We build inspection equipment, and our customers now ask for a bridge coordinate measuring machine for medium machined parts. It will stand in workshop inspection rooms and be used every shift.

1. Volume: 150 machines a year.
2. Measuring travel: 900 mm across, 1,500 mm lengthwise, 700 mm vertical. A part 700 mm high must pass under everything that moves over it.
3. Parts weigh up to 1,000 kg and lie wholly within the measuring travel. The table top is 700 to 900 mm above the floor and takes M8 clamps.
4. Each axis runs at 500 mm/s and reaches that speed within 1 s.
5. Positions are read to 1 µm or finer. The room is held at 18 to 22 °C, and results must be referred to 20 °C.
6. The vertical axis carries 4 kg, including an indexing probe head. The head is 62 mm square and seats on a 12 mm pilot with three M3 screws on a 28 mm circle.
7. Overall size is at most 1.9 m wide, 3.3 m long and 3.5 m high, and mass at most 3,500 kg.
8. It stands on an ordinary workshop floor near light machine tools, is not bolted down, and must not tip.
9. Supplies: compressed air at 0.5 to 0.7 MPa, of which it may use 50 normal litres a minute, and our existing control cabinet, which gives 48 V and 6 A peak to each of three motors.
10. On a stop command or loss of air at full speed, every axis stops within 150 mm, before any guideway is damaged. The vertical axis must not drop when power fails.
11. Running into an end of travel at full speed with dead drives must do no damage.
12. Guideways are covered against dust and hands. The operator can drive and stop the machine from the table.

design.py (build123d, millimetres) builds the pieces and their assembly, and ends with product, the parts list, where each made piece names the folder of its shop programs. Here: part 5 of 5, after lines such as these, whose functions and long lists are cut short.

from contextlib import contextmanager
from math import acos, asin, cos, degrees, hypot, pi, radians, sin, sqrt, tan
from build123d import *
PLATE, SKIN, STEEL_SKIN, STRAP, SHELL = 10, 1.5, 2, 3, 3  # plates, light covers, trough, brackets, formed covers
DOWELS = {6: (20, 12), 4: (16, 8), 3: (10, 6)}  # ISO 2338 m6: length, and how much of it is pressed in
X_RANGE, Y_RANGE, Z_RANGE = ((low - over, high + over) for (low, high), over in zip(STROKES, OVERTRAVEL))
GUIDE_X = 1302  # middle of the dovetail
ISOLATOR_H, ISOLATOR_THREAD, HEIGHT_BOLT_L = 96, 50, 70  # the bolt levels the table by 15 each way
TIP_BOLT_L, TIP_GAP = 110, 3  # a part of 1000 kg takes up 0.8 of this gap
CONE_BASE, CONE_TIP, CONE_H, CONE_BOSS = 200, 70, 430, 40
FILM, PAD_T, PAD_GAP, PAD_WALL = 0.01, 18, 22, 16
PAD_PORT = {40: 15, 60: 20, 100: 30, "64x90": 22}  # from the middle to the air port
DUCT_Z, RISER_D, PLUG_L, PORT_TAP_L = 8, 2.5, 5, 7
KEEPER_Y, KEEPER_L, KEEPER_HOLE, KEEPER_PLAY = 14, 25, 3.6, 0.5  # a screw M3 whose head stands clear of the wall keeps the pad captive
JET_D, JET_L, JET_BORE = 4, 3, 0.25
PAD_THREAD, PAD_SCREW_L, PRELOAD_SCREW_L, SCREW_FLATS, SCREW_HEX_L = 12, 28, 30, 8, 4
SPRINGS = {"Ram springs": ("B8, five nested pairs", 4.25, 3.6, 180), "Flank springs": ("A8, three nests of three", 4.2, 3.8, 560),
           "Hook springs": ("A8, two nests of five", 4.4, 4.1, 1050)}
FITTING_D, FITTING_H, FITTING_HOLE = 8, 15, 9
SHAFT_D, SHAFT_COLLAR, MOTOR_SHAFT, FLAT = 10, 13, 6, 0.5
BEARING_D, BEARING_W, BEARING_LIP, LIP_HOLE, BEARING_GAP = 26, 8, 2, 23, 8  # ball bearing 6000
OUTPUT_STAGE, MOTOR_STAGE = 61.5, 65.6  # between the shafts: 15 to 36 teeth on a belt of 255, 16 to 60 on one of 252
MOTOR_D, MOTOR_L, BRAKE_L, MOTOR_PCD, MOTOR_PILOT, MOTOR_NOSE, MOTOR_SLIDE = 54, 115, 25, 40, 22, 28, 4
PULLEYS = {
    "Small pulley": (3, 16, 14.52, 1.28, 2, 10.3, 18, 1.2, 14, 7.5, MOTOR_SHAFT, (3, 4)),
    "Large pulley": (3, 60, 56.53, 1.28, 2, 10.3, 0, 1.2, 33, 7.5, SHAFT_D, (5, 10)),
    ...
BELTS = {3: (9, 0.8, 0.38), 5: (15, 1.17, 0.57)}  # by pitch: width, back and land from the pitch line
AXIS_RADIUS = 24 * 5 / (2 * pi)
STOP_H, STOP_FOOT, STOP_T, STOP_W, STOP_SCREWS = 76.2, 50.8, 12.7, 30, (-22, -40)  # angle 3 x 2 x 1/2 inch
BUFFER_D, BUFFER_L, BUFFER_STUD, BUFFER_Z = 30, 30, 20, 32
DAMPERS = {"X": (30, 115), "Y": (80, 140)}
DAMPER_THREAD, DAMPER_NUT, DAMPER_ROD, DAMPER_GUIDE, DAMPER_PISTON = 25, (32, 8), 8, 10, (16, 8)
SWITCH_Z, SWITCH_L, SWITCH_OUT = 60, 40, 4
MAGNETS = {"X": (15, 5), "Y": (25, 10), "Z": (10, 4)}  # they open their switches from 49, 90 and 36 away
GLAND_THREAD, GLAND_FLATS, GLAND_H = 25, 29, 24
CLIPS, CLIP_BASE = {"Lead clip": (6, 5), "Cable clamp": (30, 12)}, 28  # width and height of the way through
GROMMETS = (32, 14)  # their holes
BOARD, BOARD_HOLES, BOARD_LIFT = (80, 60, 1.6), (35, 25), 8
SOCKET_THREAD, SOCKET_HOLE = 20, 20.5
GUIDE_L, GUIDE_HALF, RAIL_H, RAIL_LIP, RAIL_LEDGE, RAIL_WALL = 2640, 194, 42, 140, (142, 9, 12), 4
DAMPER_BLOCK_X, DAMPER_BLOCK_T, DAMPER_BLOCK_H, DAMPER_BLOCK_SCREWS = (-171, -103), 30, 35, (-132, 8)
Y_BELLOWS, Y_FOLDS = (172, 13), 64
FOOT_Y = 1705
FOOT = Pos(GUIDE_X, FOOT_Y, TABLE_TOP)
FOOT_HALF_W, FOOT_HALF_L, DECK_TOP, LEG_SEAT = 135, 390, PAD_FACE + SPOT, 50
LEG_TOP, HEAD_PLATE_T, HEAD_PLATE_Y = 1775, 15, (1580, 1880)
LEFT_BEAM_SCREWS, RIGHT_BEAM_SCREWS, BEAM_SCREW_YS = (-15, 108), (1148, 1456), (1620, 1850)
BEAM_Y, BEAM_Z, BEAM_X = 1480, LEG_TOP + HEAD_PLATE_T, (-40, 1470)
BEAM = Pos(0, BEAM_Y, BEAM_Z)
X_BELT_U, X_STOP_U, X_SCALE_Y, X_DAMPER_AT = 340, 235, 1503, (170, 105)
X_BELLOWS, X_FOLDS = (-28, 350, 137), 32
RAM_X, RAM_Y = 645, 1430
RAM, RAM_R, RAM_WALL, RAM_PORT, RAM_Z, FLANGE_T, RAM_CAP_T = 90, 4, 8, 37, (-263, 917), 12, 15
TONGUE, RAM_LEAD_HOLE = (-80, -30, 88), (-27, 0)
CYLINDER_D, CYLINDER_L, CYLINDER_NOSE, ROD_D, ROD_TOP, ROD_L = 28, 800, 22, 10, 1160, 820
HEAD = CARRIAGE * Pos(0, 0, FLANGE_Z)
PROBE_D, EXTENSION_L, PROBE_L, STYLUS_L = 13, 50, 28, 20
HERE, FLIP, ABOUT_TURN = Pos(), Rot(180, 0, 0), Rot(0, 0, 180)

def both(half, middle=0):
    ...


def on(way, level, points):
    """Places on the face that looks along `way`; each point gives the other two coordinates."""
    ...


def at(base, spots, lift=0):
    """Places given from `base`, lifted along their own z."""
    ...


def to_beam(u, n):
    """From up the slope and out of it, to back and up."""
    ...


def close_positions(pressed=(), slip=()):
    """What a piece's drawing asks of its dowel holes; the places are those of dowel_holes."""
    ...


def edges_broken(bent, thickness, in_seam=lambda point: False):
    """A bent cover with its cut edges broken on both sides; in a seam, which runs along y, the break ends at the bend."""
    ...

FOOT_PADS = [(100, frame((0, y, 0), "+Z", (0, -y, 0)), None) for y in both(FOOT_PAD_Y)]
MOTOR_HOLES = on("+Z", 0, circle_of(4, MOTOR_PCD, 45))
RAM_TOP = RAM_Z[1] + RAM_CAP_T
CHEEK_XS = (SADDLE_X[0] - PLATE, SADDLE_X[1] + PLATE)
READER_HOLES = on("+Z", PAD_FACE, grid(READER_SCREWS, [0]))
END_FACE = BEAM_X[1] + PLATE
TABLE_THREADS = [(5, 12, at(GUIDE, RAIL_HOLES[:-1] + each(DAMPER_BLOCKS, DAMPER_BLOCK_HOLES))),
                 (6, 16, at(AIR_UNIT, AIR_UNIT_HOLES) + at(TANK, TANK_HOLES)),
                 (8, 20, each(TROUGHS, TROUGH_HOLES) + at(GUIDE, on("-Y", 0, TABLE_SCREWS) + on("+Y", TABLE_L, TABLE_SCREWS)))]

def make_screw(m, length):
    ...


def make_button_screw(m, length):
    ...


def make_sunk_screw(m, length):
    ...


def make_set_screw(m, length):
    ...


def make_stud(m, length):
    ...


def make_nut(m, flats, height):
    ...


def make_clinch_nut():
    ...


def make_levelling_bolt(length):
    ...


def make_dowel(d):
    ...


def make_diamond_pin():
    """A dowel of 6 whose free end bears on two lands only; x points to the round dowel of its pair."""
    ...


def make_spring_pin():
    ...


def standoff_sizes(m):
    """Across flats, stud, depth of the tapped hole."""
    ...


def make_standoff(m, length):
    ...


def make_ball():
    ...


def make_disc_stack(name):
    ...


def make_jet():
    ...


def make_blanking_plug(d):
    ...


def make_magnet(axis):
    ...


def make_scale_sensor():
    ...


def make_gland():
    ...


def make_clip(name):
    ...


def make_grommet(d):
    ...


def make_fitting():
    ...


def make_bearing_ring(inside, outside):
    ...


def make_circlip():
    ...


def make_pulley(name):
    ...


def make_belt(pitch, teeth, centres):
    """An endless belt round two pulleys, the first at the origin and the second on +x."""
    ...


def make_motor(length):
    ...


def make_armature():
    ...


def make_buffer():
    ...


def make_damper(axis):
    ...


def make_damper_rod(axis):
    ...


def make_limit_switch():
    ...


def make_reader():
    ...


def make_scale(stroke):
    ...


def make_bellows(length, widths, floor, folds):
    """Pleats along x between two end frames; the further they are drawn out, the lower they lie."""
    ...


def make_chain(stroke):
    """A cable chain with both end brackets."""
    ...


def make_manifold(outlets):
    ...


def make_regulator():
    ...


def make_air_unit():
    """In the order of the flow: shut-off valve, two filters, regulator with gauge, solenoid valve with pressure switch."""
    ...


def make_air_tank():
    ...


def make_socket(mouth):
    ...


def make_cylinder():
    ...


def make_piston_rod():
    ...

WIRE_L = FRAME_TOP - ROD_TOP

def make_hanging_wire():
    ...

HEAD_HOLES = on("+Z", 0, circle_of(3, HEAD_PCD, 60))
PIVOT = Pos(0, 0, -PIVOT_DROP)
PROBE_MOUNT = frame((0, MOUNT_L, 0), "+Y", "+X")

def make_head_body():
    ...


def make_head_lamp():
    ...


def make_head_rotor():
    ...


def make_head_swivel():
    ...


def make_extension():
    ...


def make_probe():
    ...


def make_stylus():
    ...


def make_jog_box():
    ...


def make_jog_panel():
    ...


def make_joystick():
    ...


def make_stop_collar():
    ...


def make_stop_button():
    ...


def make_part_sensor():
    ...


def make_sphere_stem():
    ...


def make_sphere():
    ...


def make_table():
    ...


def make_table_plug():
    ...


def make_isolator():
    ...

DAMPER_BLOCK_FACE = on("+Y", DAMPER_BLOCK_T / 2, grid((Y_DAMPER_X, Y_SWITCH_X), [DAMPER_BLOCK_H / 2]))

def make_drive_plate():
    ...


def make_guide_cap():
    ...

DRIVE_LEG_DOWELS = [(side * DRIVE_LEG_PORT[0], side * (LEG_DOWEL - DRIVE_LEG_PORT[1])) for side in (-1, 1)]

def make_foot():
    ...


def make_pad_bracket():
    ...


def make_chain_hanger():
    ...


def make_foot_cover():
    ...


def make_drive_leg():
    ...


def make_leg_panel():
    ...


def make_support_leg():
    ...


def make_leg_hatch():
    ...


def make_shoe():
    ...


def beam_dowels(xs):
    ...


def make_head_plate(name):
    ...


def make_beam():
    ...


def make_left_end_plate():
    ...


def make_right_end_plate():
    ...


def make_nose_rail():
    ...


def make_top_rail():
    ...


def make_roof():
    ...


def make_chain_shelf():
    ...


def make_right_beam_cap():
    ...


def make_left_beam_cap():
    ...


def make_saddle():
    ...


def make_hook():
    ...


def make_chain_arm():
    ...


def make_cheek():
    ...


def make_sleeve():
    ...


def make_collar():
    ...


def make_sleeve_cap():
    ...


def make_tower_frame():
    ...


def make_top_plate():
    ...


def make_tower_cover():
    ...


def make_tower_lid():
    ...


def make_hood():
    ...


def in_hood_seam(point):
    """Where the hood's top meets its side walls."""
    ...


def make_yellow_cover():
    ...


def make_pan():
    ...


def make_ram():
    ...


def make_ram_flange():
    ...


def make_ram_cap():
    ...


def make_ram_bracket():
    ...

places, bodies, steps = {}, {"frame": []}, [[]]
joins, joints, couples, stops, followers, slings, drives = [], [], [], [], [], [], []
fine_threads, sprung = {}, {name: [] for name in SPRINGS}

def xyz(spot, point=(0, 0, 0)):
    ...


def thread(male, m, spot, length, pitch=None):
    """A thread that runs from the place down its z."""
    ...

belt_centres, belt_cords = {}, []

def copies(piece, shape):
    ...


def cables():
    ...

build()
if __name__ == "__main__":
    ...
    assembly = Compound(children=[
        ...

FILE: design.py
        *copies("Drive plate", make_drive_plate()),  # Drive plate
        *copies("Guide cap", make_guide_cap()),  # Guide cap
        *copies("Foot", make_foot()),  # Foot
        *copies("Pad bracket", make_pad_bracket()),  # Pad bracket
        *copies("Chain hanger", make_chain_hanger()),  # Chain hanger
        *copies("Foot cover", make_foot_cover()),  # Foot cover
        *copies("Drive leg", make_drive_leg()),  # Drive leg
        *copies("Leg panel", make_leg_panel()),  # Leg panel
        *copies("Support leg", make_support_leg()),  # Support leg
        *copies("Leg hatch", make_leg_hatch()),  # Leg hatch
        *copies("Shoe", make_shoe()),  # Shoe
        *copies("Left head plate", make_head_plate("Left head plate")),  # Left head plate
        *copies("Right head plate", make_head_plate("Right head plate")),  # Right head plate
        *copies("Beam", make_beam()),  # Beam
        *copies("Left end plate", make_left_end_plate()),  # Left end plate
        *copies("Right end plate", make_right_end_plate()),  # Right end plate
        *copies("Nose rail", make_nose_rail()),  # Nose rail
        *copies("Top rail", make_top_rail()),  # Top rail
        *copies("Roof", edges_broken(make_roof(), SKIN)),  # Roof
        *copies("Chain shelf", make_chain_shelf()),  # Chain shelf
        *copies("Left beam cap", make_left_beam_cap()),  # Left beam cap
        *copies("Right beam cap", make_right_beam_cap()),  # Right beam cap
        *copies("Saddle", make_saddle()),  # Saddle
        *copies("Hook", make_hook()),  # Hook
        *copies("Chain arm", make_chain_arm()),  # Chain arm
        *copies("Cheek", make_cheek()),  # Cheek
        *copies("Sleeve", make_sleeve()),  # Sleeve
        *copies("Collar", make_collar()),  # Collar
        *copies("Sleeve cap", make_sleeve_cap()),  # Sleeve cap
        *copies("Tower frame", make_tower_frame()),  # Tower frame
        *copies("Top plate", make_top_plate()),  # Top plate
        *copies("Tower cover", edges_broken(make_tower_cover(), SKIN)),  # Tower cover
        *copies("Tower lid", make_tower_lid()),  # Tower lid
        *copies("Hood", edges_broken(make_hood(), SKIN, in_hood_seam)),  # Hood
        *copies("Yellow cover", make_yellow_cover()),  # Yellow cover
        *copies("Pan", make_pan()),  # Pan
        *copies("Ram", make_ram()),  # Ram
        *copies("Ram flange", make_ram_flange()),  # Ram flange
        *copies("Ram cap", make_ram_cap()),  # Ram cap
        *copies("Ram bracket", make_ram_bracket()),  # Ram bracket
        *copies("Table", make_table()),  # Table
        *copies("Table plug", make_table_plug()),  # Table plug
        *copies("Isolator", make_isolator()),  # Isolator
        *copies("Rear isolator", make_isolator()),  # Rear isolator
        *copies("Height bolt", make_levelling_bolt(HEIGHT_BOLT_L)),  # Height bolt
        *copies("Levelling bolt", make_levelling_bolt(TIP_BOLT_L)),  # Levelling bolt
        *copies("Levelling nut", make_nut(20, 30, 18)),  # Levelling nut
        *copies("Sphere stem", make_sphere_stem()),  # Sphere stem
        *copies("Reference sphere", make_sphere()),  # Reference sphere
        *copies("Jog box", make_jog_box()),  # Jog box
        *copies("Jog panel", make_jog_panel()),  # Jog panel
        *copies("Joystick", make_joystick()),  # Joystick
        *copies("Stop collar", make_stop_collar()),  # Stop collar
        *copies("Stop button", make_stop_button()),  # Stop button
        *copies("Part sensor", make_part_sensor()),  # Part sensor
        *copies("Air fitting", make_fitting()),  # Air fitting
        *copies("Ball", make_ball()),  # Ball
        *copies("Jet", make_jet()),  # Jet
        *copies("Ram springs", make_disc_stack("Ram springs")),  # Ram springs
        *copies("Flank springs", make_disc_stack("Flank springs")),  # Flank springs
        *copies("Hook springs", make_disc_stack("Hook springs")),  # Hook springs
        *copies("X magnet", make_magnet("X")),  # X magnet
        *copies("Y magnet", make_magnet("Y")),  # Y magnet
        *copies("Z magnet", make_magnet("Z")),  # Z magnet
        *copies("Scale sensor", make_scale_sensor()),  # Scale sensor
        *copies("Gland", make_gland()),  # Gland
        *copies("Grommet 32", make_grommet(32)),  # Grommet 32
        *copies("Grommet 14", make_grommet(14)),  # Grommet 14
        *copies("Blanking plug 4", make_blanking_plug(4)),  # Blanking plug 4
        *copies("Blanking plug 6", make_blanking_plug(6)),  # Blanking plug 6
        *copies("Lead clip", make_clip("Lead clip")),  # Lead clip
        *copies("Cable clamp", make_clip("Cable clamp")),  # Cable clamp
        *copies("Lock nut", make_nut(PAD_THREAD, 18, 6)),  # Lock nut
        *copies("Bearing inner ring", make_bearing_ring(SHAFT_D, 15.1)),  # Bearing inner ring
        *copies("Bearing outer ring", make_bearing_ring(15.2, BEARING_D)),  # Bearing outer ring
        *copies("Circlip", make_circlip()),  # Circlip
        *copies("Small pulley", make_pulley("Small pulley")),  # Small pulley
        *copies("Large pulley", make_pulley("Large pulley")),  # Large pulley
        *copies("Axis pulley", make_pulley("Axis pulley")),  # Axis pulley
        *copies("Middle pulley", make_pulley("Middle pulley")),  # Middle pulley
        *copies("Output pulley", make_pulley("Output pulley")),  # Output pulley
        *copies("Spring pin", make_spring_pin()),  # Spring pin
        *copies("Stage belt", make_belt(3, (60, 16), MOTOR_STAGE)),  # Stage belt
        *copies("Output belt", make_belt(5, (36, 15), OUTPUT_STAGE)),  # Output belt
        *copies("X belt", make_belt(5, (24, 24), belt_centres["X"])),  # X belt
        *copies("Y belt", make_belt(5, (24, 24), belt_centres["Y"])),  # Y belt
        *copies("Z belt", make_belt(5, (24, 24), belt_centres["Z"])),  # Z belt
        *copies("Servo motor", make_motor(MOTOR_L)),  # Servo motor
        *copies("Servo motor armature", make_armature()),  # Servo motor armature
        *copies("Brake motor", make_motor(MOTOR_L + BRAKE_L)),  # Brake motor
        *copies("Brake motor armature", make_armature()),  # Brake motor armature
        *copies("Buffer", make_buffer()),  # Buffer
        *copies("X damper", make_damper("X")),  # X damper
        *copies("X damper rod", make_damper_rod("X")),  # X damper rod
        *copies("Y damper", make_damper("Y")),  # Y damper
        *copies("Y damper rod", make_damper_rod("Y")),  # Y damper rod
        *copies("Damper nut", make_nut(DAMPER_THREAD, *DAMPER_NUT)),  # Damper nut
        *copies("Limit switch", make_limit_switch()),  # Limit switch
        *copies("Reader", make_reader()),  # Reader
        *copies("X scale", make_scale(X_RANGE)),  # X scale
        *copies("Y scale", make_scale(Y_RANGE)),  # Y scale
        *copies("Z scale", make_scale(Z_RANGE)),  # Z scale
        *copies("Front bellows", make_bellows(FOOT_Y - FOOT_HALF_L, both(Y_BELLOWS[0]), Y_BELLOWS[1], Y_FOLDS)),  # Front bellows
        *copies("Rear bellows", make_bellows(GUIDE_L - FOOT_Y - FOOT_HALF_L, both(Y_BELLOWS[0]), Y_BELLOWS[1], Y_FOLDS)),  # Rear bellows
        *copies("Left bellows", make_bellows(RAM_X + CHEEK_XS[0] - BEAM_X[0], X_BELLOWS[:2], X_BELLOWS[2], X_FOLDS)),  # Left bellows
        *copies("Right bellows", make_bellows(BEAM_X[1] - RAM_X - CHEEK_XS[1], X_BELLOWS[:2], X_BELLOWS[2], X_FOLDS)),  # Right bellows
        *copies("X chain", make_chain(X_RANGE)),  # X chain
        *copies("Y chain", make_chain(Y_RANGE)),  # Y chain
        *copies("Manifold 3", make_manifold(3)),  # Manifold 3
        *copies("Manifold 6", make_manifold(6)),  # Manifold 6
        *copies("Regulator", make_regulator()),  # Regulator
        *copies("Air unit", make_air_unit()),  # Air unit
        *copies("Air tank", make_air_tank()),  # Air tank
        *copies("Power socket", make_socket(16)),  # Power socket
        *copies("Signal socket", make_socket(16)),  # Signal socket
        *copies("Head socket", make_socket(16)),  # Head socket
        *copies("Control socket", make_socket(16)),  # Control socket
        *copies("Jog socket", make_socket(14)),  # Jog socket
        *copies("Sensor socket", make_socket(14)),  # Sensor socket
        *copies("Valve socket", make_socket(14)),  # Valve socket
        *copies("Chain nut", make_nut(4, 7, 3.2)),  # Chain nut
        *copies("Air bulkhead", make_socket(8)),  # Air bulkhead
        *copies("Socket nut", make_nut(SOCKET_THREAD, 24, 4)),  # Socket nut
        *copies("Cylinder", make_cylinder()),  # Cylinder
        *copies("Piston rod", make_piston_rod()),  # Piston rod
        *copies("Hanging wire", make_hanging_wire()),  # Hanging wire
        *copies("Wire nut", make_nut(6, 10, 5.2)),  # Wire nut
        *copies("Head body", make_head_body()),  # Head body
        *copies("Head lamp", make_head_lamp()),  # Head lamp
        *copies("Head rotor", make_head_rotor()),  # Head rotor
        *copies("Head swivel", make_head_swivel()),  # Head swivel
        *copies("Probe extension", make_extension()),  # Probe extension
        *copies("Touch probe", make_probe()),  # Touch probe
        *copies("Stylus", make_stylus()),  # Stylus
        *copies("Board post", make_standoff(3, BOARD_LIFT)),  # Board post
        *copies("Post 60", make_standoff(5, 60)),  # Post 60
        *copies("Post 90", make_standoff(5, 90)),  # Post 90
        *copies("Post 100", make_standoff(5, 100)),  # Post 100
        *copies("Post 130", make_standoff(5, 130)),  # Post 130
        *copies("Clinch nut", make_clinch_nut()),  # Clinch nut
        *copies("Dowel 3", make_dowel(3)),  # Dowel 3
        *copies("Dowel 4", make_dowel(4)),  # Dowel 4
        *copies("Dowel 6", make_dowel(6)),  # Dowel 6
        *copies("Diamond pin", make_diamond_pin()),  # Diamond pin
        *copies("Button screw M3x6", make_button_screw(3, 6)),  # Button screw M3x6
        *copies("Button screw M3x25", make_button_screw(3, KEEPER_L)),  # Button screw M3x25
        *copies("Button screw M4x6", make_button_screw(4, 6)),  # Button screw M4x6
        *copies("Button screw M4x8", make_button_screw(4, 8)),  # Button screw M4x8
        *copies("Button screw M4x10", make_button_screw(4, 10)),  # Button screw M4x10
        *copies("Button screw M5x12", make_button_screw(5, 12)),  # Button screw M5x12
        *copies("Countersunk screw M5x50", make_sunk_screw(5, 50)),  # Countersunk screw M5x50
        *copies("Screw M3x20", make_screw(3, 20)),  # Screw M3x20
        *copies("Screw M4x12", make_screw(4, 12)),  # Screw M4x12
        *copies("Screw M4x25", make_screw(4, 25)),  # Screw M4x25
        *copies("Screw M5x12", make_screw(5, 12)),  # Screw M5x12
        *copies("Screw M5x20", make_screw(5, 20)),  # Screw M5x20
        *copies("Screw M5x25", make_screw(5, 25)),  # Screw M5x25
        *copies("Screw M5x40", make_screw(5, 40)),  # Screw M5x40
        *copies("Screw M6x16", make_screw(6, 16)),  # Screw M6x16

        *copies("Screw M6x20", make_screw(6, 20)),  # Screw M6x20
        *copies("Screw M6x25", make_screw(6, 25)),  # Screw M6x25
        *copies("Screw M6x30", make_screw(6, 30)),  # Screw M6x30
        *copies("Screw M6x45", make_screw(6, 45)),  # Screw M6x45
        *copies("Screw M6x50", make_screw(6, 50)),  # Screw M6x50
        *copies("Screw M8x20", make_screw(8, 20)),  # Screw M8x20
        *copies("Screw M8x25", make_screw(8, 25)),  # Screw M8x25
        *copies("Screw M8x30", make_screw(8, 30)),  # Screw M8x30
        *copies("Screw M8x35", make_screw(8, 35)),  # Screw M8x35
        *copies("Screw M8x40", make_screw(8, 40)),  # Screw M8x40
        *copies("Screw M8x45", make_screw(8, 45)),  # Screw M8x45
        *copies("Set screw M3x4", make_set_screw(3, 4)),  # Set screw M3x4
        *copies("Set screw M5x5", make_set_screw(5, PLUG_L)),  # Set screw M5x5
        *copies("Set screw M5x8", make_set_screw(5, 8)),  # Set screw M5x8
        *copies("Set screw M5x10", make_set_screw(5, 10)),  # Set screw M5x10
        *copies("Set screw M6x10", make_set_screw(6, 10)),  # Set screw M6x10
        *copies("Set screw M6x16", make_set_screw(6, 16)),  # Set screw M6x16
        *copies("Stud M8x30", make_stud(8, 30)),  # Stud M8x30
        *copies("Stud M8x55", make_stud(8, 55)),  # Stud M8x55
    ])

    ALLOY, PROFILE, SHEET, CASTING = "aluminium 6061-T6", "aluminium 6063-T6", "aluminium 5052-H32", "aluminium A356"
    STEEL, SHAFT, STAINLESS = "mild steel S235", "steel C45", "stainless steel 303"
    BARE, BRIGHT, ZINC = "aluminium", "#c9cbcd anodised aluminium", "zinc steel"
    HARD, DARK, BLACK = "#46484c anodised aluminium", "#34363a anodised aluminium", "#17181a anodised aluminium"
    GREY, PALE, TOWER, YELLOW, BLUE = "#757b82 paint", "#9ea2a7 paint", "#85898f paint", "#f0d000 paint", "#16233f paint"
    GREY_ABS, PALE_ABS, YELLOW_ABS = "#757b82 plastic", "#91969b plastic", "#f0d000 plastic"
    made = {
        (STAINLESS, "stainless steel"): ("Table insert",),
        (STEEL, BLUE): ("Pedestal tube", "Pedestal plate"),
        ("cast iron", "black paint"): ("Cone",),
        (ALLOY, BLACK): ("Sphere stand", "Rack foot", "Rack post", "Rack bar"),
        (ALLOY, HARD): ("Pad 40", "Pad 60", "Pad 100", "Pad 64x90", "Beam", "Ram"),
        ("alloy steel 42CrMo4", "blackened steel"): ("Pad screw", "Preload screw"),
        (ALLOY, BARE): ("Reducer block", "Return block", "Belt jaw", "Stop bracket", "Front plate", "Tail plate", "Drive plate", "Pad bracket",
            "Hook", "Cheek", "Sleeve", "Collar", "Sleeve cap", "Top plate", "Ram cap", "Eccentric", "Damper block", "Striker"),
        (SHAFT, "steel"): ("Output shaft", "Middle shaft", "Return shaft"),
        (STEEL, ZINC): ("Belt bracket", "Chain hanger", "Chain arm", "Ram bracket", "Pressure plate"),
        ("FR4", "green plastic"): ("Junction board",),
        (PROFILE, BRIGHT): ("Guide rail",),
        (STEEL, GREY): ("Trough", "Drive cover"),
        ("ABS", GREY_ABS): ("Guide cap", "Left beam cap", "Right beam cap"),
        (CASTING, BARE): ("Foot", "Saddle"),
        ("ABS", PALE_ABS): ("Foot cover",),
        (PROFILE, PALE): ("Drive leg", "Support leg"),
        (SHEET, PALE): ("Leg hatch", "Leg panel"),
        (ALLOY, PALE): ("Shoe",),
        (ALLOY, DARK): ("Left head plate", "Right head plate", "Left end plate", "Right end plate", "Ram flange"),
        (PROFILE, GREY): ("Nose rail", "Top rail"),
        (SHEET, GREY): ("Roof",),
        (PROFILE, BARE): ("Chain shelf",),
        (PROFILE, TOWER): ("Tower frame",),
        (SHEET, TOWER): ("Tower cover", "Tower lid"),
        (SHEET, YELLOW): ("Hood",),
        ("ABS", YELLOW_ABS): ("Yellow cover", "Pan"),
    }
    pieces = {name: {"folder": name.lower().replace(" ", "_"), "material": material, "finish": finish}
              for (material, finish), names in made.items() for name in names}
    for name, length in (("Pad screw", PAD_SCREW_L), ("Preload screw", PRELOAD_SCREW_L)):
        fine_threads[name] = [thread(True, PAD_THREAD, FLIP, length - SCREW_HEX_L, 1)]
    fine_threads["Stop bracket"] = [thread(False, PAD_THREAD, on("-X", 0, [(0, SWITCH_Z)])[0], STOP_T, 1)]
    fine_threads["Damper block"] = [thread(False, m, spot, DAMPER_BLOCK_T, pitch) for m, pitch, spot in zip((DAMPER_THREAD, PAD_THREAD), (1.5, 1), DAMPER_BLOCK_FACE)]
    for name, x in (("Left end plate", BEAM_X[0]), ("Right end plate", END_FACE)):
        fine_threads[name] = [thread(False, DAMPER_THREAD, on("+X", x, [to_beam(*X_DAMPER_AT)])[0], PLATE, 1.5)]
    fine_threads["Ram cap"] = [thread(False, m, Pos(*spot, RAM_TOP), RAM_CAP_T, 1.5) for m, spot in ((CYLINDER_NOSE, (0, 0)), (GLAND_THREAD, RAM_LEAD_HOLE))]
    pieces["Cone"]["threads"] = [thread(False, 20, Pos(0, 0, CONE_H), CONE_BOSS)]
    for name, listed in fine_threads.items():
        pieces[name]["threads"] = listed

    STANDARDS = {"Screw": "ISO4762", "Button screw": "ISO7380", "Countersunk screw": "ISO10642", "Set screw": "ISO4026", "Stud": "ROD"}
    for name in places:
        kind, _, size = name.rpartition(" ")
        if kind in STANDARDS and size[0] == "M":
            pieces[name] = {"bought": f"{STANDARDS[kind]} {size}"}
    for name, standard in (("Levelling bolt", f"ISO4017 M20x{TIP_BOLT_L}"), ("Height bolt", f"ISO4017 M20x{HEIGHT_BOLT_L}"),
                           ("Levelling nut", "ISO4032 M20"), ("Lock nut", "ISO4035 M12x1"),
                           ("Wire nut", "ISO4032 M6"), ("Chain nut", "ISO4032 M4"), ("Ball", "BALL 8"), ("Clinch nut", "CLINCH M5"),
                           ("Bearing inner ring", "BEARING 6000"), ("Bearing outer ring", "BEARING 6000"),
                           *[(axis + " magnet", "MAGNET %dx%d" % size) for axis, size in MAGNETS.items()],
                           *[(f"Dowel {d}", f"ISO2338 {d}x{length}") for d, (length, _) in DOWELS.items()]):
        pieces[name] = {"bought": standard}

    def buy(name, what, material, finish, grams, *threads, **words):
        pieces[name] = {"bought": what, "material": material, "finish": finish, "grams": grams, **words}
        if threads:
            pieces[name]["threads"] = list(threads)

    def tapped(m, depth, spots):
        return [thread(False, m, spot, depth) for spot in spots]

    buy("Table", "granite surface plate 2500 x 1400 x 280 with dovetail guide and threaded bushes, lapped to DIN 876", "granite", "#5f5d5b stone", 2675000,
        *[t for listed in TABLE_THREADS for t in tapped(*listed)])
    buy("Table plug", "hole plug 45", "LDPE", "#3a3a3c plastic", 6)
    for name, kg in (("Isolator", 2500), ("Rear isolator", 3500)):
        buy(name, f"anti-vibration mount 250, {kg} kg, tapped M20", "steel", BLUE, 11000, thread(False, 20, Pos(0, 0, ISOLATOR_H), ISOLATOR_THREAD))
    SPHERE, JOG_BOX = "ceramic reference sphere 30 on a stem, M8", "joystick box 24 V with keys and a stop button with two break contacts"
    buy("Sphere stem", SPHERE, "steel", "blackened steel", 75, thread(True, 8, HERE, 12))
    buy("Reference sphere", SPHERE, "ceramic", "white plastic", 55)
    for name, finish, grams in (("Jog box", "black plastic", 650), ("Jog panel", "#d8dadc plastic", 90), ("Joystick", "black rubber", 110),
                                ("Stop collar", YELLOW_ABS, 15), ("Stop button", "#d42a24 plastic", 30)):
        buy(name, JOG_BOX, "ABS", finish, grams)
    buy("Part sensor", "contact temperature sensor Pt100", "aluminium", BLACK, 85)
    buy("Scale sensor", "surface temperature sensor Pt1000, bonded on", "aluminium", BARE, 3)
    buy("Gland", "cable gland M25 x 1.5 with an insert for three leads", "PA6", "black plastic", 14, thread(True, GLAND_THREAD, HERE, 10, 1.5))
    buy("Spring pin", "slotted spring pin ISO 8752 3 x 16, heavy duty, 6.32 kN", "spring steel", "blackened spring steel", 0.5, flexible=True)
    buy("Diamond pin", "diamond locating pin, hardened, shank 6 m6 x 12, head 6 g6 x 8 with lands of 1", "steel", "steel", 3.5)
    buy("Air fitting", "push-in fitting M5 for 4 mm tube, round body", "brass", "nickel", 4, thread(True, 5, HERE, 4))
    buy("Jet", f"sapphire orifice {JET_BORE} in a brass sleeve {JET_D} x {JET_L}", "brass", "brass", 0.3)
    for name, (discs, free, fitted, newtons) in SPRINGS.items():
        buy(name, f"disc springs DIN 2093 {discs}, {free} high when free, {newtons} N at {fitted}", "spring steel", "blackened steel", 1)
    for d in (4, 6):
        buy(f"Blanking plug {d}", f"blanking plug for a push-in mouth {d}", "PBT", "red plastic", d / 8)
    for name, (width, height) in CLIPS.items():
        buy(name, f"self-adhesive cable saddle {width} x {height} with tie", "PA66", "black plastic", round(0.8 + width / 30, 1))
    for d in GROMMETS:
        buy(f"Grommet {d}", f"rubber grommet for a hole of {d} in a plate of {PLATE}", "rubber", "black rubber", d / 16, flexible=True)
    buy("Circlip", "bore circlip DIN 472 26 x 1.2, groove 27.2 x 1.3", "spring steel", "blackened spring steel", 1.6, flexible=True)
    for (name, (pitch, teeth, *_, hub, hub_l, bore, screw)), grams in zip(PULLEYS.items(), (7, 99, 20, 135, 59)):
        buy(name, f"timing pulley round-tooth {pitch} mm, {teeth} teeth, for a belt {BELTS[pitch][0]} wide, bore {bore}", "aluminium", BARE, grams,
            *tapped(screw[0], (hub - bore) / 2, on("+Y", hub / 2, [(0, hub_l / 2)])) if screw else ())
    buy("Stage belt", "timing belt round-tooth 3 mm, 9 wide, endless, 252 long, 84 teeth", "rubber", "black rubber", 5, flexible=True)
    buy("Output belt", "timing belt round-tooth 5 mm, 15 wide, endless, 255 long, 51 teeth", "rubber", "black rubber", 13, flexible=True)
    for axis, stroke in (("X", X_RANGE), ("Y", Y_RANGE), ("Z", Z_RANGE)):
        length = round(2 * belt_centres[axis] + 2 * pi * AXIS_RADIUS)
        buy(axis + " belt", f"timing belt round-tooth 5 mm, 15 wide, endless, {length} long, {length // 5} teeth", "rubber", "black rubber", length // 20, flexible=True)
        buy(axis + " scale", f"self-adhesive gold tape scale, 20 um pitch, with a reference mark, for a stroke of {stroke[1] - stroke[0]}", "steel", "gold", round((stroke[1] - stroke[0]) / 75))
    MOTOR = "DC servo motor 48 V 110 W, 0.35 N m, 3000 rpm, with tachometer"
    for name, what, grams in (("Servo motor", MOTOR, 850), ("Brake motor", MOTOR + " and spring-applied brake 24 V 0.7 N m", 1100)):
        buy(name, what, "steel", "black paint", grams, *tapped(4, 8, MOTOR_HOLES))
        buy(name + " armature", what, "steel", "steel", 350)
    buy("Buffer", "rubber stop buffer 30 x 30, one stud M8 x 20", "rubber", "black rubber", 40, thread(True, 8, HERE, BUFFER_STUD))
    for axis, joules, grams in (("X", 20, (260, 30)), ("Y", 50, (310, 50))):
        stroke, length = DAMPERS[axis]
        what = f"hydraulic shock absorber M25 x 1.5, {stroke} stroke, {joules} J, adjustable, with return spring and its own end stop"
        buy(axis + " damper", what, "steel", "blackened steel", grams[0], thread(True, DAMPER_THREAD, HERE, length, 1.5))
        buy(axis + " damper rod", what, "steel", "chrome", grams[1])
    buy("Damper nut", "lock nut M25 x 1.5", "steel", "blackened steel", 25, thread(False, DAMPER_THREAD, FLIP, DAMPER_NUT[1], 1.5))
    buy("Limit switch", "magnetic proximity switch M12 x 1, 24 V, normally closed, opens at 1.1 mT", "brass", "nickel", 25,
        thread(True, PAD_THREAD, Pos(0, 0, SWITCH_OUT), SWITCH_L, 1))
    buy("Reader", "optical linear encoder readhead 5 V, 0.5 um, with index output", "aluminium", "black paint", 35, *tapped(3, 6, at(HERE, READER_HOLES, -PAD_WALL)))
    for name, grams in (("Front", 450), ("Rear", 450), ("Left", 300), ("Right", 300)):
        buy(name + " bellows", "pleated way cover of coated fabric with end frames", "fabric", "black fabric", grams)
    for axis, grams in (("X", 160), ("Y", 230)):
        buy(axis + " chain", "cable chain 22 x 50, radius 42, with end brackets and strain relief combs", "PA6", "black plastic", grams, flexible=True)
    for outlets in (3, 6):
        buy(f"Manifold {outlets}", f"push-in air manifold with {outlets} outlets", "PBT", "black plastic", 10 * outlets)
    buy("Regulator", "precision air regulator 0.01 to 0.4 MPa, relieving, with a check valve at its inlet", "aluminium", BARE, 160)
    buy("Air unit", "air service unit 1 MPa: shut-off valve, two filters, regulator, gauge, 24 V solenoid valve, pressure switch", "aluminium", "#b9bcc0 paint", 1500)
    buy("Air tank", "air reservoir 2 litres, 1.6 MPa, with a check valve at its inlet and push-in mouths 8", "stainless steel", "stainless steel", 1400)
    for name, what in (("Power socket", "circular panel connector M20, 9 pins, 60 V 12 A"), ("Signal socket", "circular panel connector M20, 40 pins, 30 V 1 A"),
                       ("Head socket", "circular panel connector M20, 14 pins, 30 V 2 A"),
                       ("Control socket", "circular panel connector M20, 19 pins, 30 V 2 A"), ("Jog socket", "circular panel connector M20, 8 pins, 30 V 2 A"),
                       ("Air bulkhead", "push-in bulkhead union M20, 8 to 6 mm tube"),
                       *[(use + " socket", "circular panel connector M20, 6 pins, 30 V 2 A") for use in ("Sensor", "Valve")]):
        buy(name, what, "brass", "nickel", 45, thread(True, SOCKET_THREAD, HERE, 14, 1.5))
    buy("Socket nut", "panel nut M20 x 1.5", "brass", "nickel", 6, thread(False, SOCKET_THREAD, FLIP, 4, 1.5))
    CYLINDER = "low-friction pulling air cylinder, 25 bore, 750 stroke, vented under its piston, with push-in elbow 6"
    buy("Cylinder", CYLINDER, "aluminium", BARE, 320, thread(True, CYLINDER_NOSE, FLIP, RAM_CAP_T, 1.5))
    buy("Piston rod", CYLINDER, "steel", "chrome", 500, thread(False, 6, HERE, 14))
    buy("Hanging wire", "steel wire rope 2 with swaged studs M6", "steel", "stainless steel", 18, thread(True, 6, HERE, 12), thread(True, 6, Pos(0, 0, WIRE_L + 25), 30))
    PROBE_HEAD = "motorised indexing probe head, two geared motors 12 V, steps of 7.5 degrees"
    buy("Head body", PROBE_HEAD, "aluminium", "black paint", 400, *tapped(3, 10, HEAD_HOLES))
    buy("Head lamp", PROBE_HEAD, "PC", "red plastic", 0.1)
    buy("Head rotor", PROBE_HEAD, "aluminium", "black paint", 150)
    buy("Head swivel", PROBE_HEAD, "aluminium", "#26272a paint", 95, *tapped(8, 7, [PROBE_MOUNT]))
    buy("Probe extension", "probe extension bar 50, M8", "aluminium", BLACK, 16, thread(True, 8, HERE, 5), *tapped(8, 7, [Pos(0, 0, EXTENSION_L)]))
    buy("Touch probe", "touch-trigger probe 13, M8", "stainless steel", "stainless steel", 22, thread(True, 8, HERE, 5), *tapped(2, 4, [Pos(0, 0, PROBE_L)]))
    buy("Stylus", "stylus M2, 20 long, ruby ball 4", "stainless steel", "stainless steel", 1, thread(True, 2, HERE, 3))
    for name, m, length in [("Board post", 3, BOARD_LIFT)] + [(name, 5, int(name[5:])) for name in places if name.startswith("Post ")]:
        flats, stud, hole = standoff_sizes(m)
        buy(name, f"steel spacer post M{m}, {length} long, with stud and tapped end", "steel", ZINC, round(flats ** 2 * length / 150),
            thread(True, m, HERE, stud), *tapped(m, hole, [Pos(0, 0, length)]))

    pad = FOOT * FOOT_PADS[0][1] * Pos(0, 0, FILM)
    leg_pins, beam_pins = on("+Z", 0, DRIVE_LEG_DOWELS), beam_dowels(RIGHT_BEAM_SCREWS)
    product = {
        "name": "Bridge coordinate measuring machine",
        "yearly": 150,
        "pieces": pieces,
        "bodies": bodies,
        "joins": joins,
        "joints": joints,
        "stops": stops,
        "couples": couples,
        "followers": followers,
        "beside": bodies["frame"][bodies["frame"].index("Cone-1"):bodies["frame"].index("Table-1")],  # the four stands against tipping
        "slings": slings,
        "drives": drives,
        "tools": [{"on": "Ram flange-1", "at": xyz(HEAD), "payload_kg": 3.3},  # 4 kg on the ram, less the head
                  {"on": "Head swivel-1", "at": xyz(HEAD * PIVOT * PROBE_MOUNT, (0, 0, EXTENSION_L)), "payload_kg": 0.3}],
        "carries": [{"on": ["Table-1"], "newtons": 9800}],
        # Rails, all from the controller's cabinet through the sockets behind the table:
        #   48 V, 6 A peak a motor: three servo amplifiers; power socket, one lead to each of the Y, X and Z motors.
        #   24 V, 1 A: signal socket, junction boards; limit switches.
        #   24 V, 1 A: control socket, and on by plain wires to the jog, valve and sensor sockets; joystick box, solenoid valve.
        #   24 V, 0.4 A: the Z brake, from the amplifier's brake output through two cores of the Z motor's lead; held open at 12 V, 2.4 W.
        #   5 V, 0.3 A: made on each junction board for the readers.
        #   12 V, 1 A: the head controller, through the head's socket and lead; the touch probe's contact returns in the same lead.
        # Each board takes its axis's tachometer, two limits and scale sensor; the bridge's also the Y reader, the carriage's the X and
        # Z readers, each with its A, B and index pairs. A trunk lead joins the boards to the counters and inputs.
        # Stop: the button's two break contacts, with the pressure switch in one of them, run through the control socket to the cabinet's
        # safety relay. It has the amplifiers brake at their limit (the bridge stands after 90 mm and 0.4 s, the carriage after 30 mm), and
        # after 0.5 s drops the contactor and the Z brake; the contactor's break contacts then lay each armature across a resistor.
        # A limit switch is an input of its own: it bars its amplifier's current in that direction, so the axis can be driven off again.
        # The dampers then stop X and Y from full speed with no help from the drives; Z is braked by its amplifier.
        # Homing: each axis runs slowly to a limit switch, and back to the reference mark on its scale. The counts are corrected by the
        # three scale sensors and the part sensor.
        # Air, 0.4 MPa at the pads: air unit, tank (it floats the pads for 2 s if the supply fails), bulkhead, two manifolds on the foot, one
        # on the beam, three on the carriage; spare mouths are plugged. The beam's manifold also feeds the regulator, which holds
        # 0.24 to 0.32 MPa over the piston: 99 to 132 N of lift.
        "cables": cables(),
        "tolerances": {"Foot": close_positions(at(HERE, leg_pins, LEG_SEAT)),
                       "Drive leg": close_positions(slip=leg_pins),
                       "Right head plate": close_positions(at(Pos(-GUIDE_X, -FOOT_Y, -LEG_TOP), beam_pins), leg_pins),
                       "Beam": close_positions(slip=at(BEAM.inverse(), beam_pins))},
        "order": steps[0],  # set screws, keepers, chain nuts and the screws of the drives go in with medium threadlocker
        "show": [{"move": {"A": -90, "Z": 150}, "seconds": 1},
                 {"move": {"X": -10, "Y": -65, "Z": -218}, "seconds": 1.2},
                 {"move": {"X": 400, "Y": -900, "Z": 100, "B": 90, "A": -45}, "seconds": 2},
                 {"move": {"X": -380, "Z": -420, "B": -90}, "seconds": 1.8},
                 {"move": {"X": 0, "Y": 0, "Z": 0, "B": 0, "A": 0}, "seconds": 2}],
        "spec": {"grams": 3100000, "volts": 48, "watts": 400,
                 "flows": [{"of": "air", "bar": 4, "in": xyz(pad, (PAD_PORT[100], 0, PAD_T + FITTING_H - 2)), "out": xyz(pad, (0, 0, 1)), "bore": JET_BORE}]},
    }
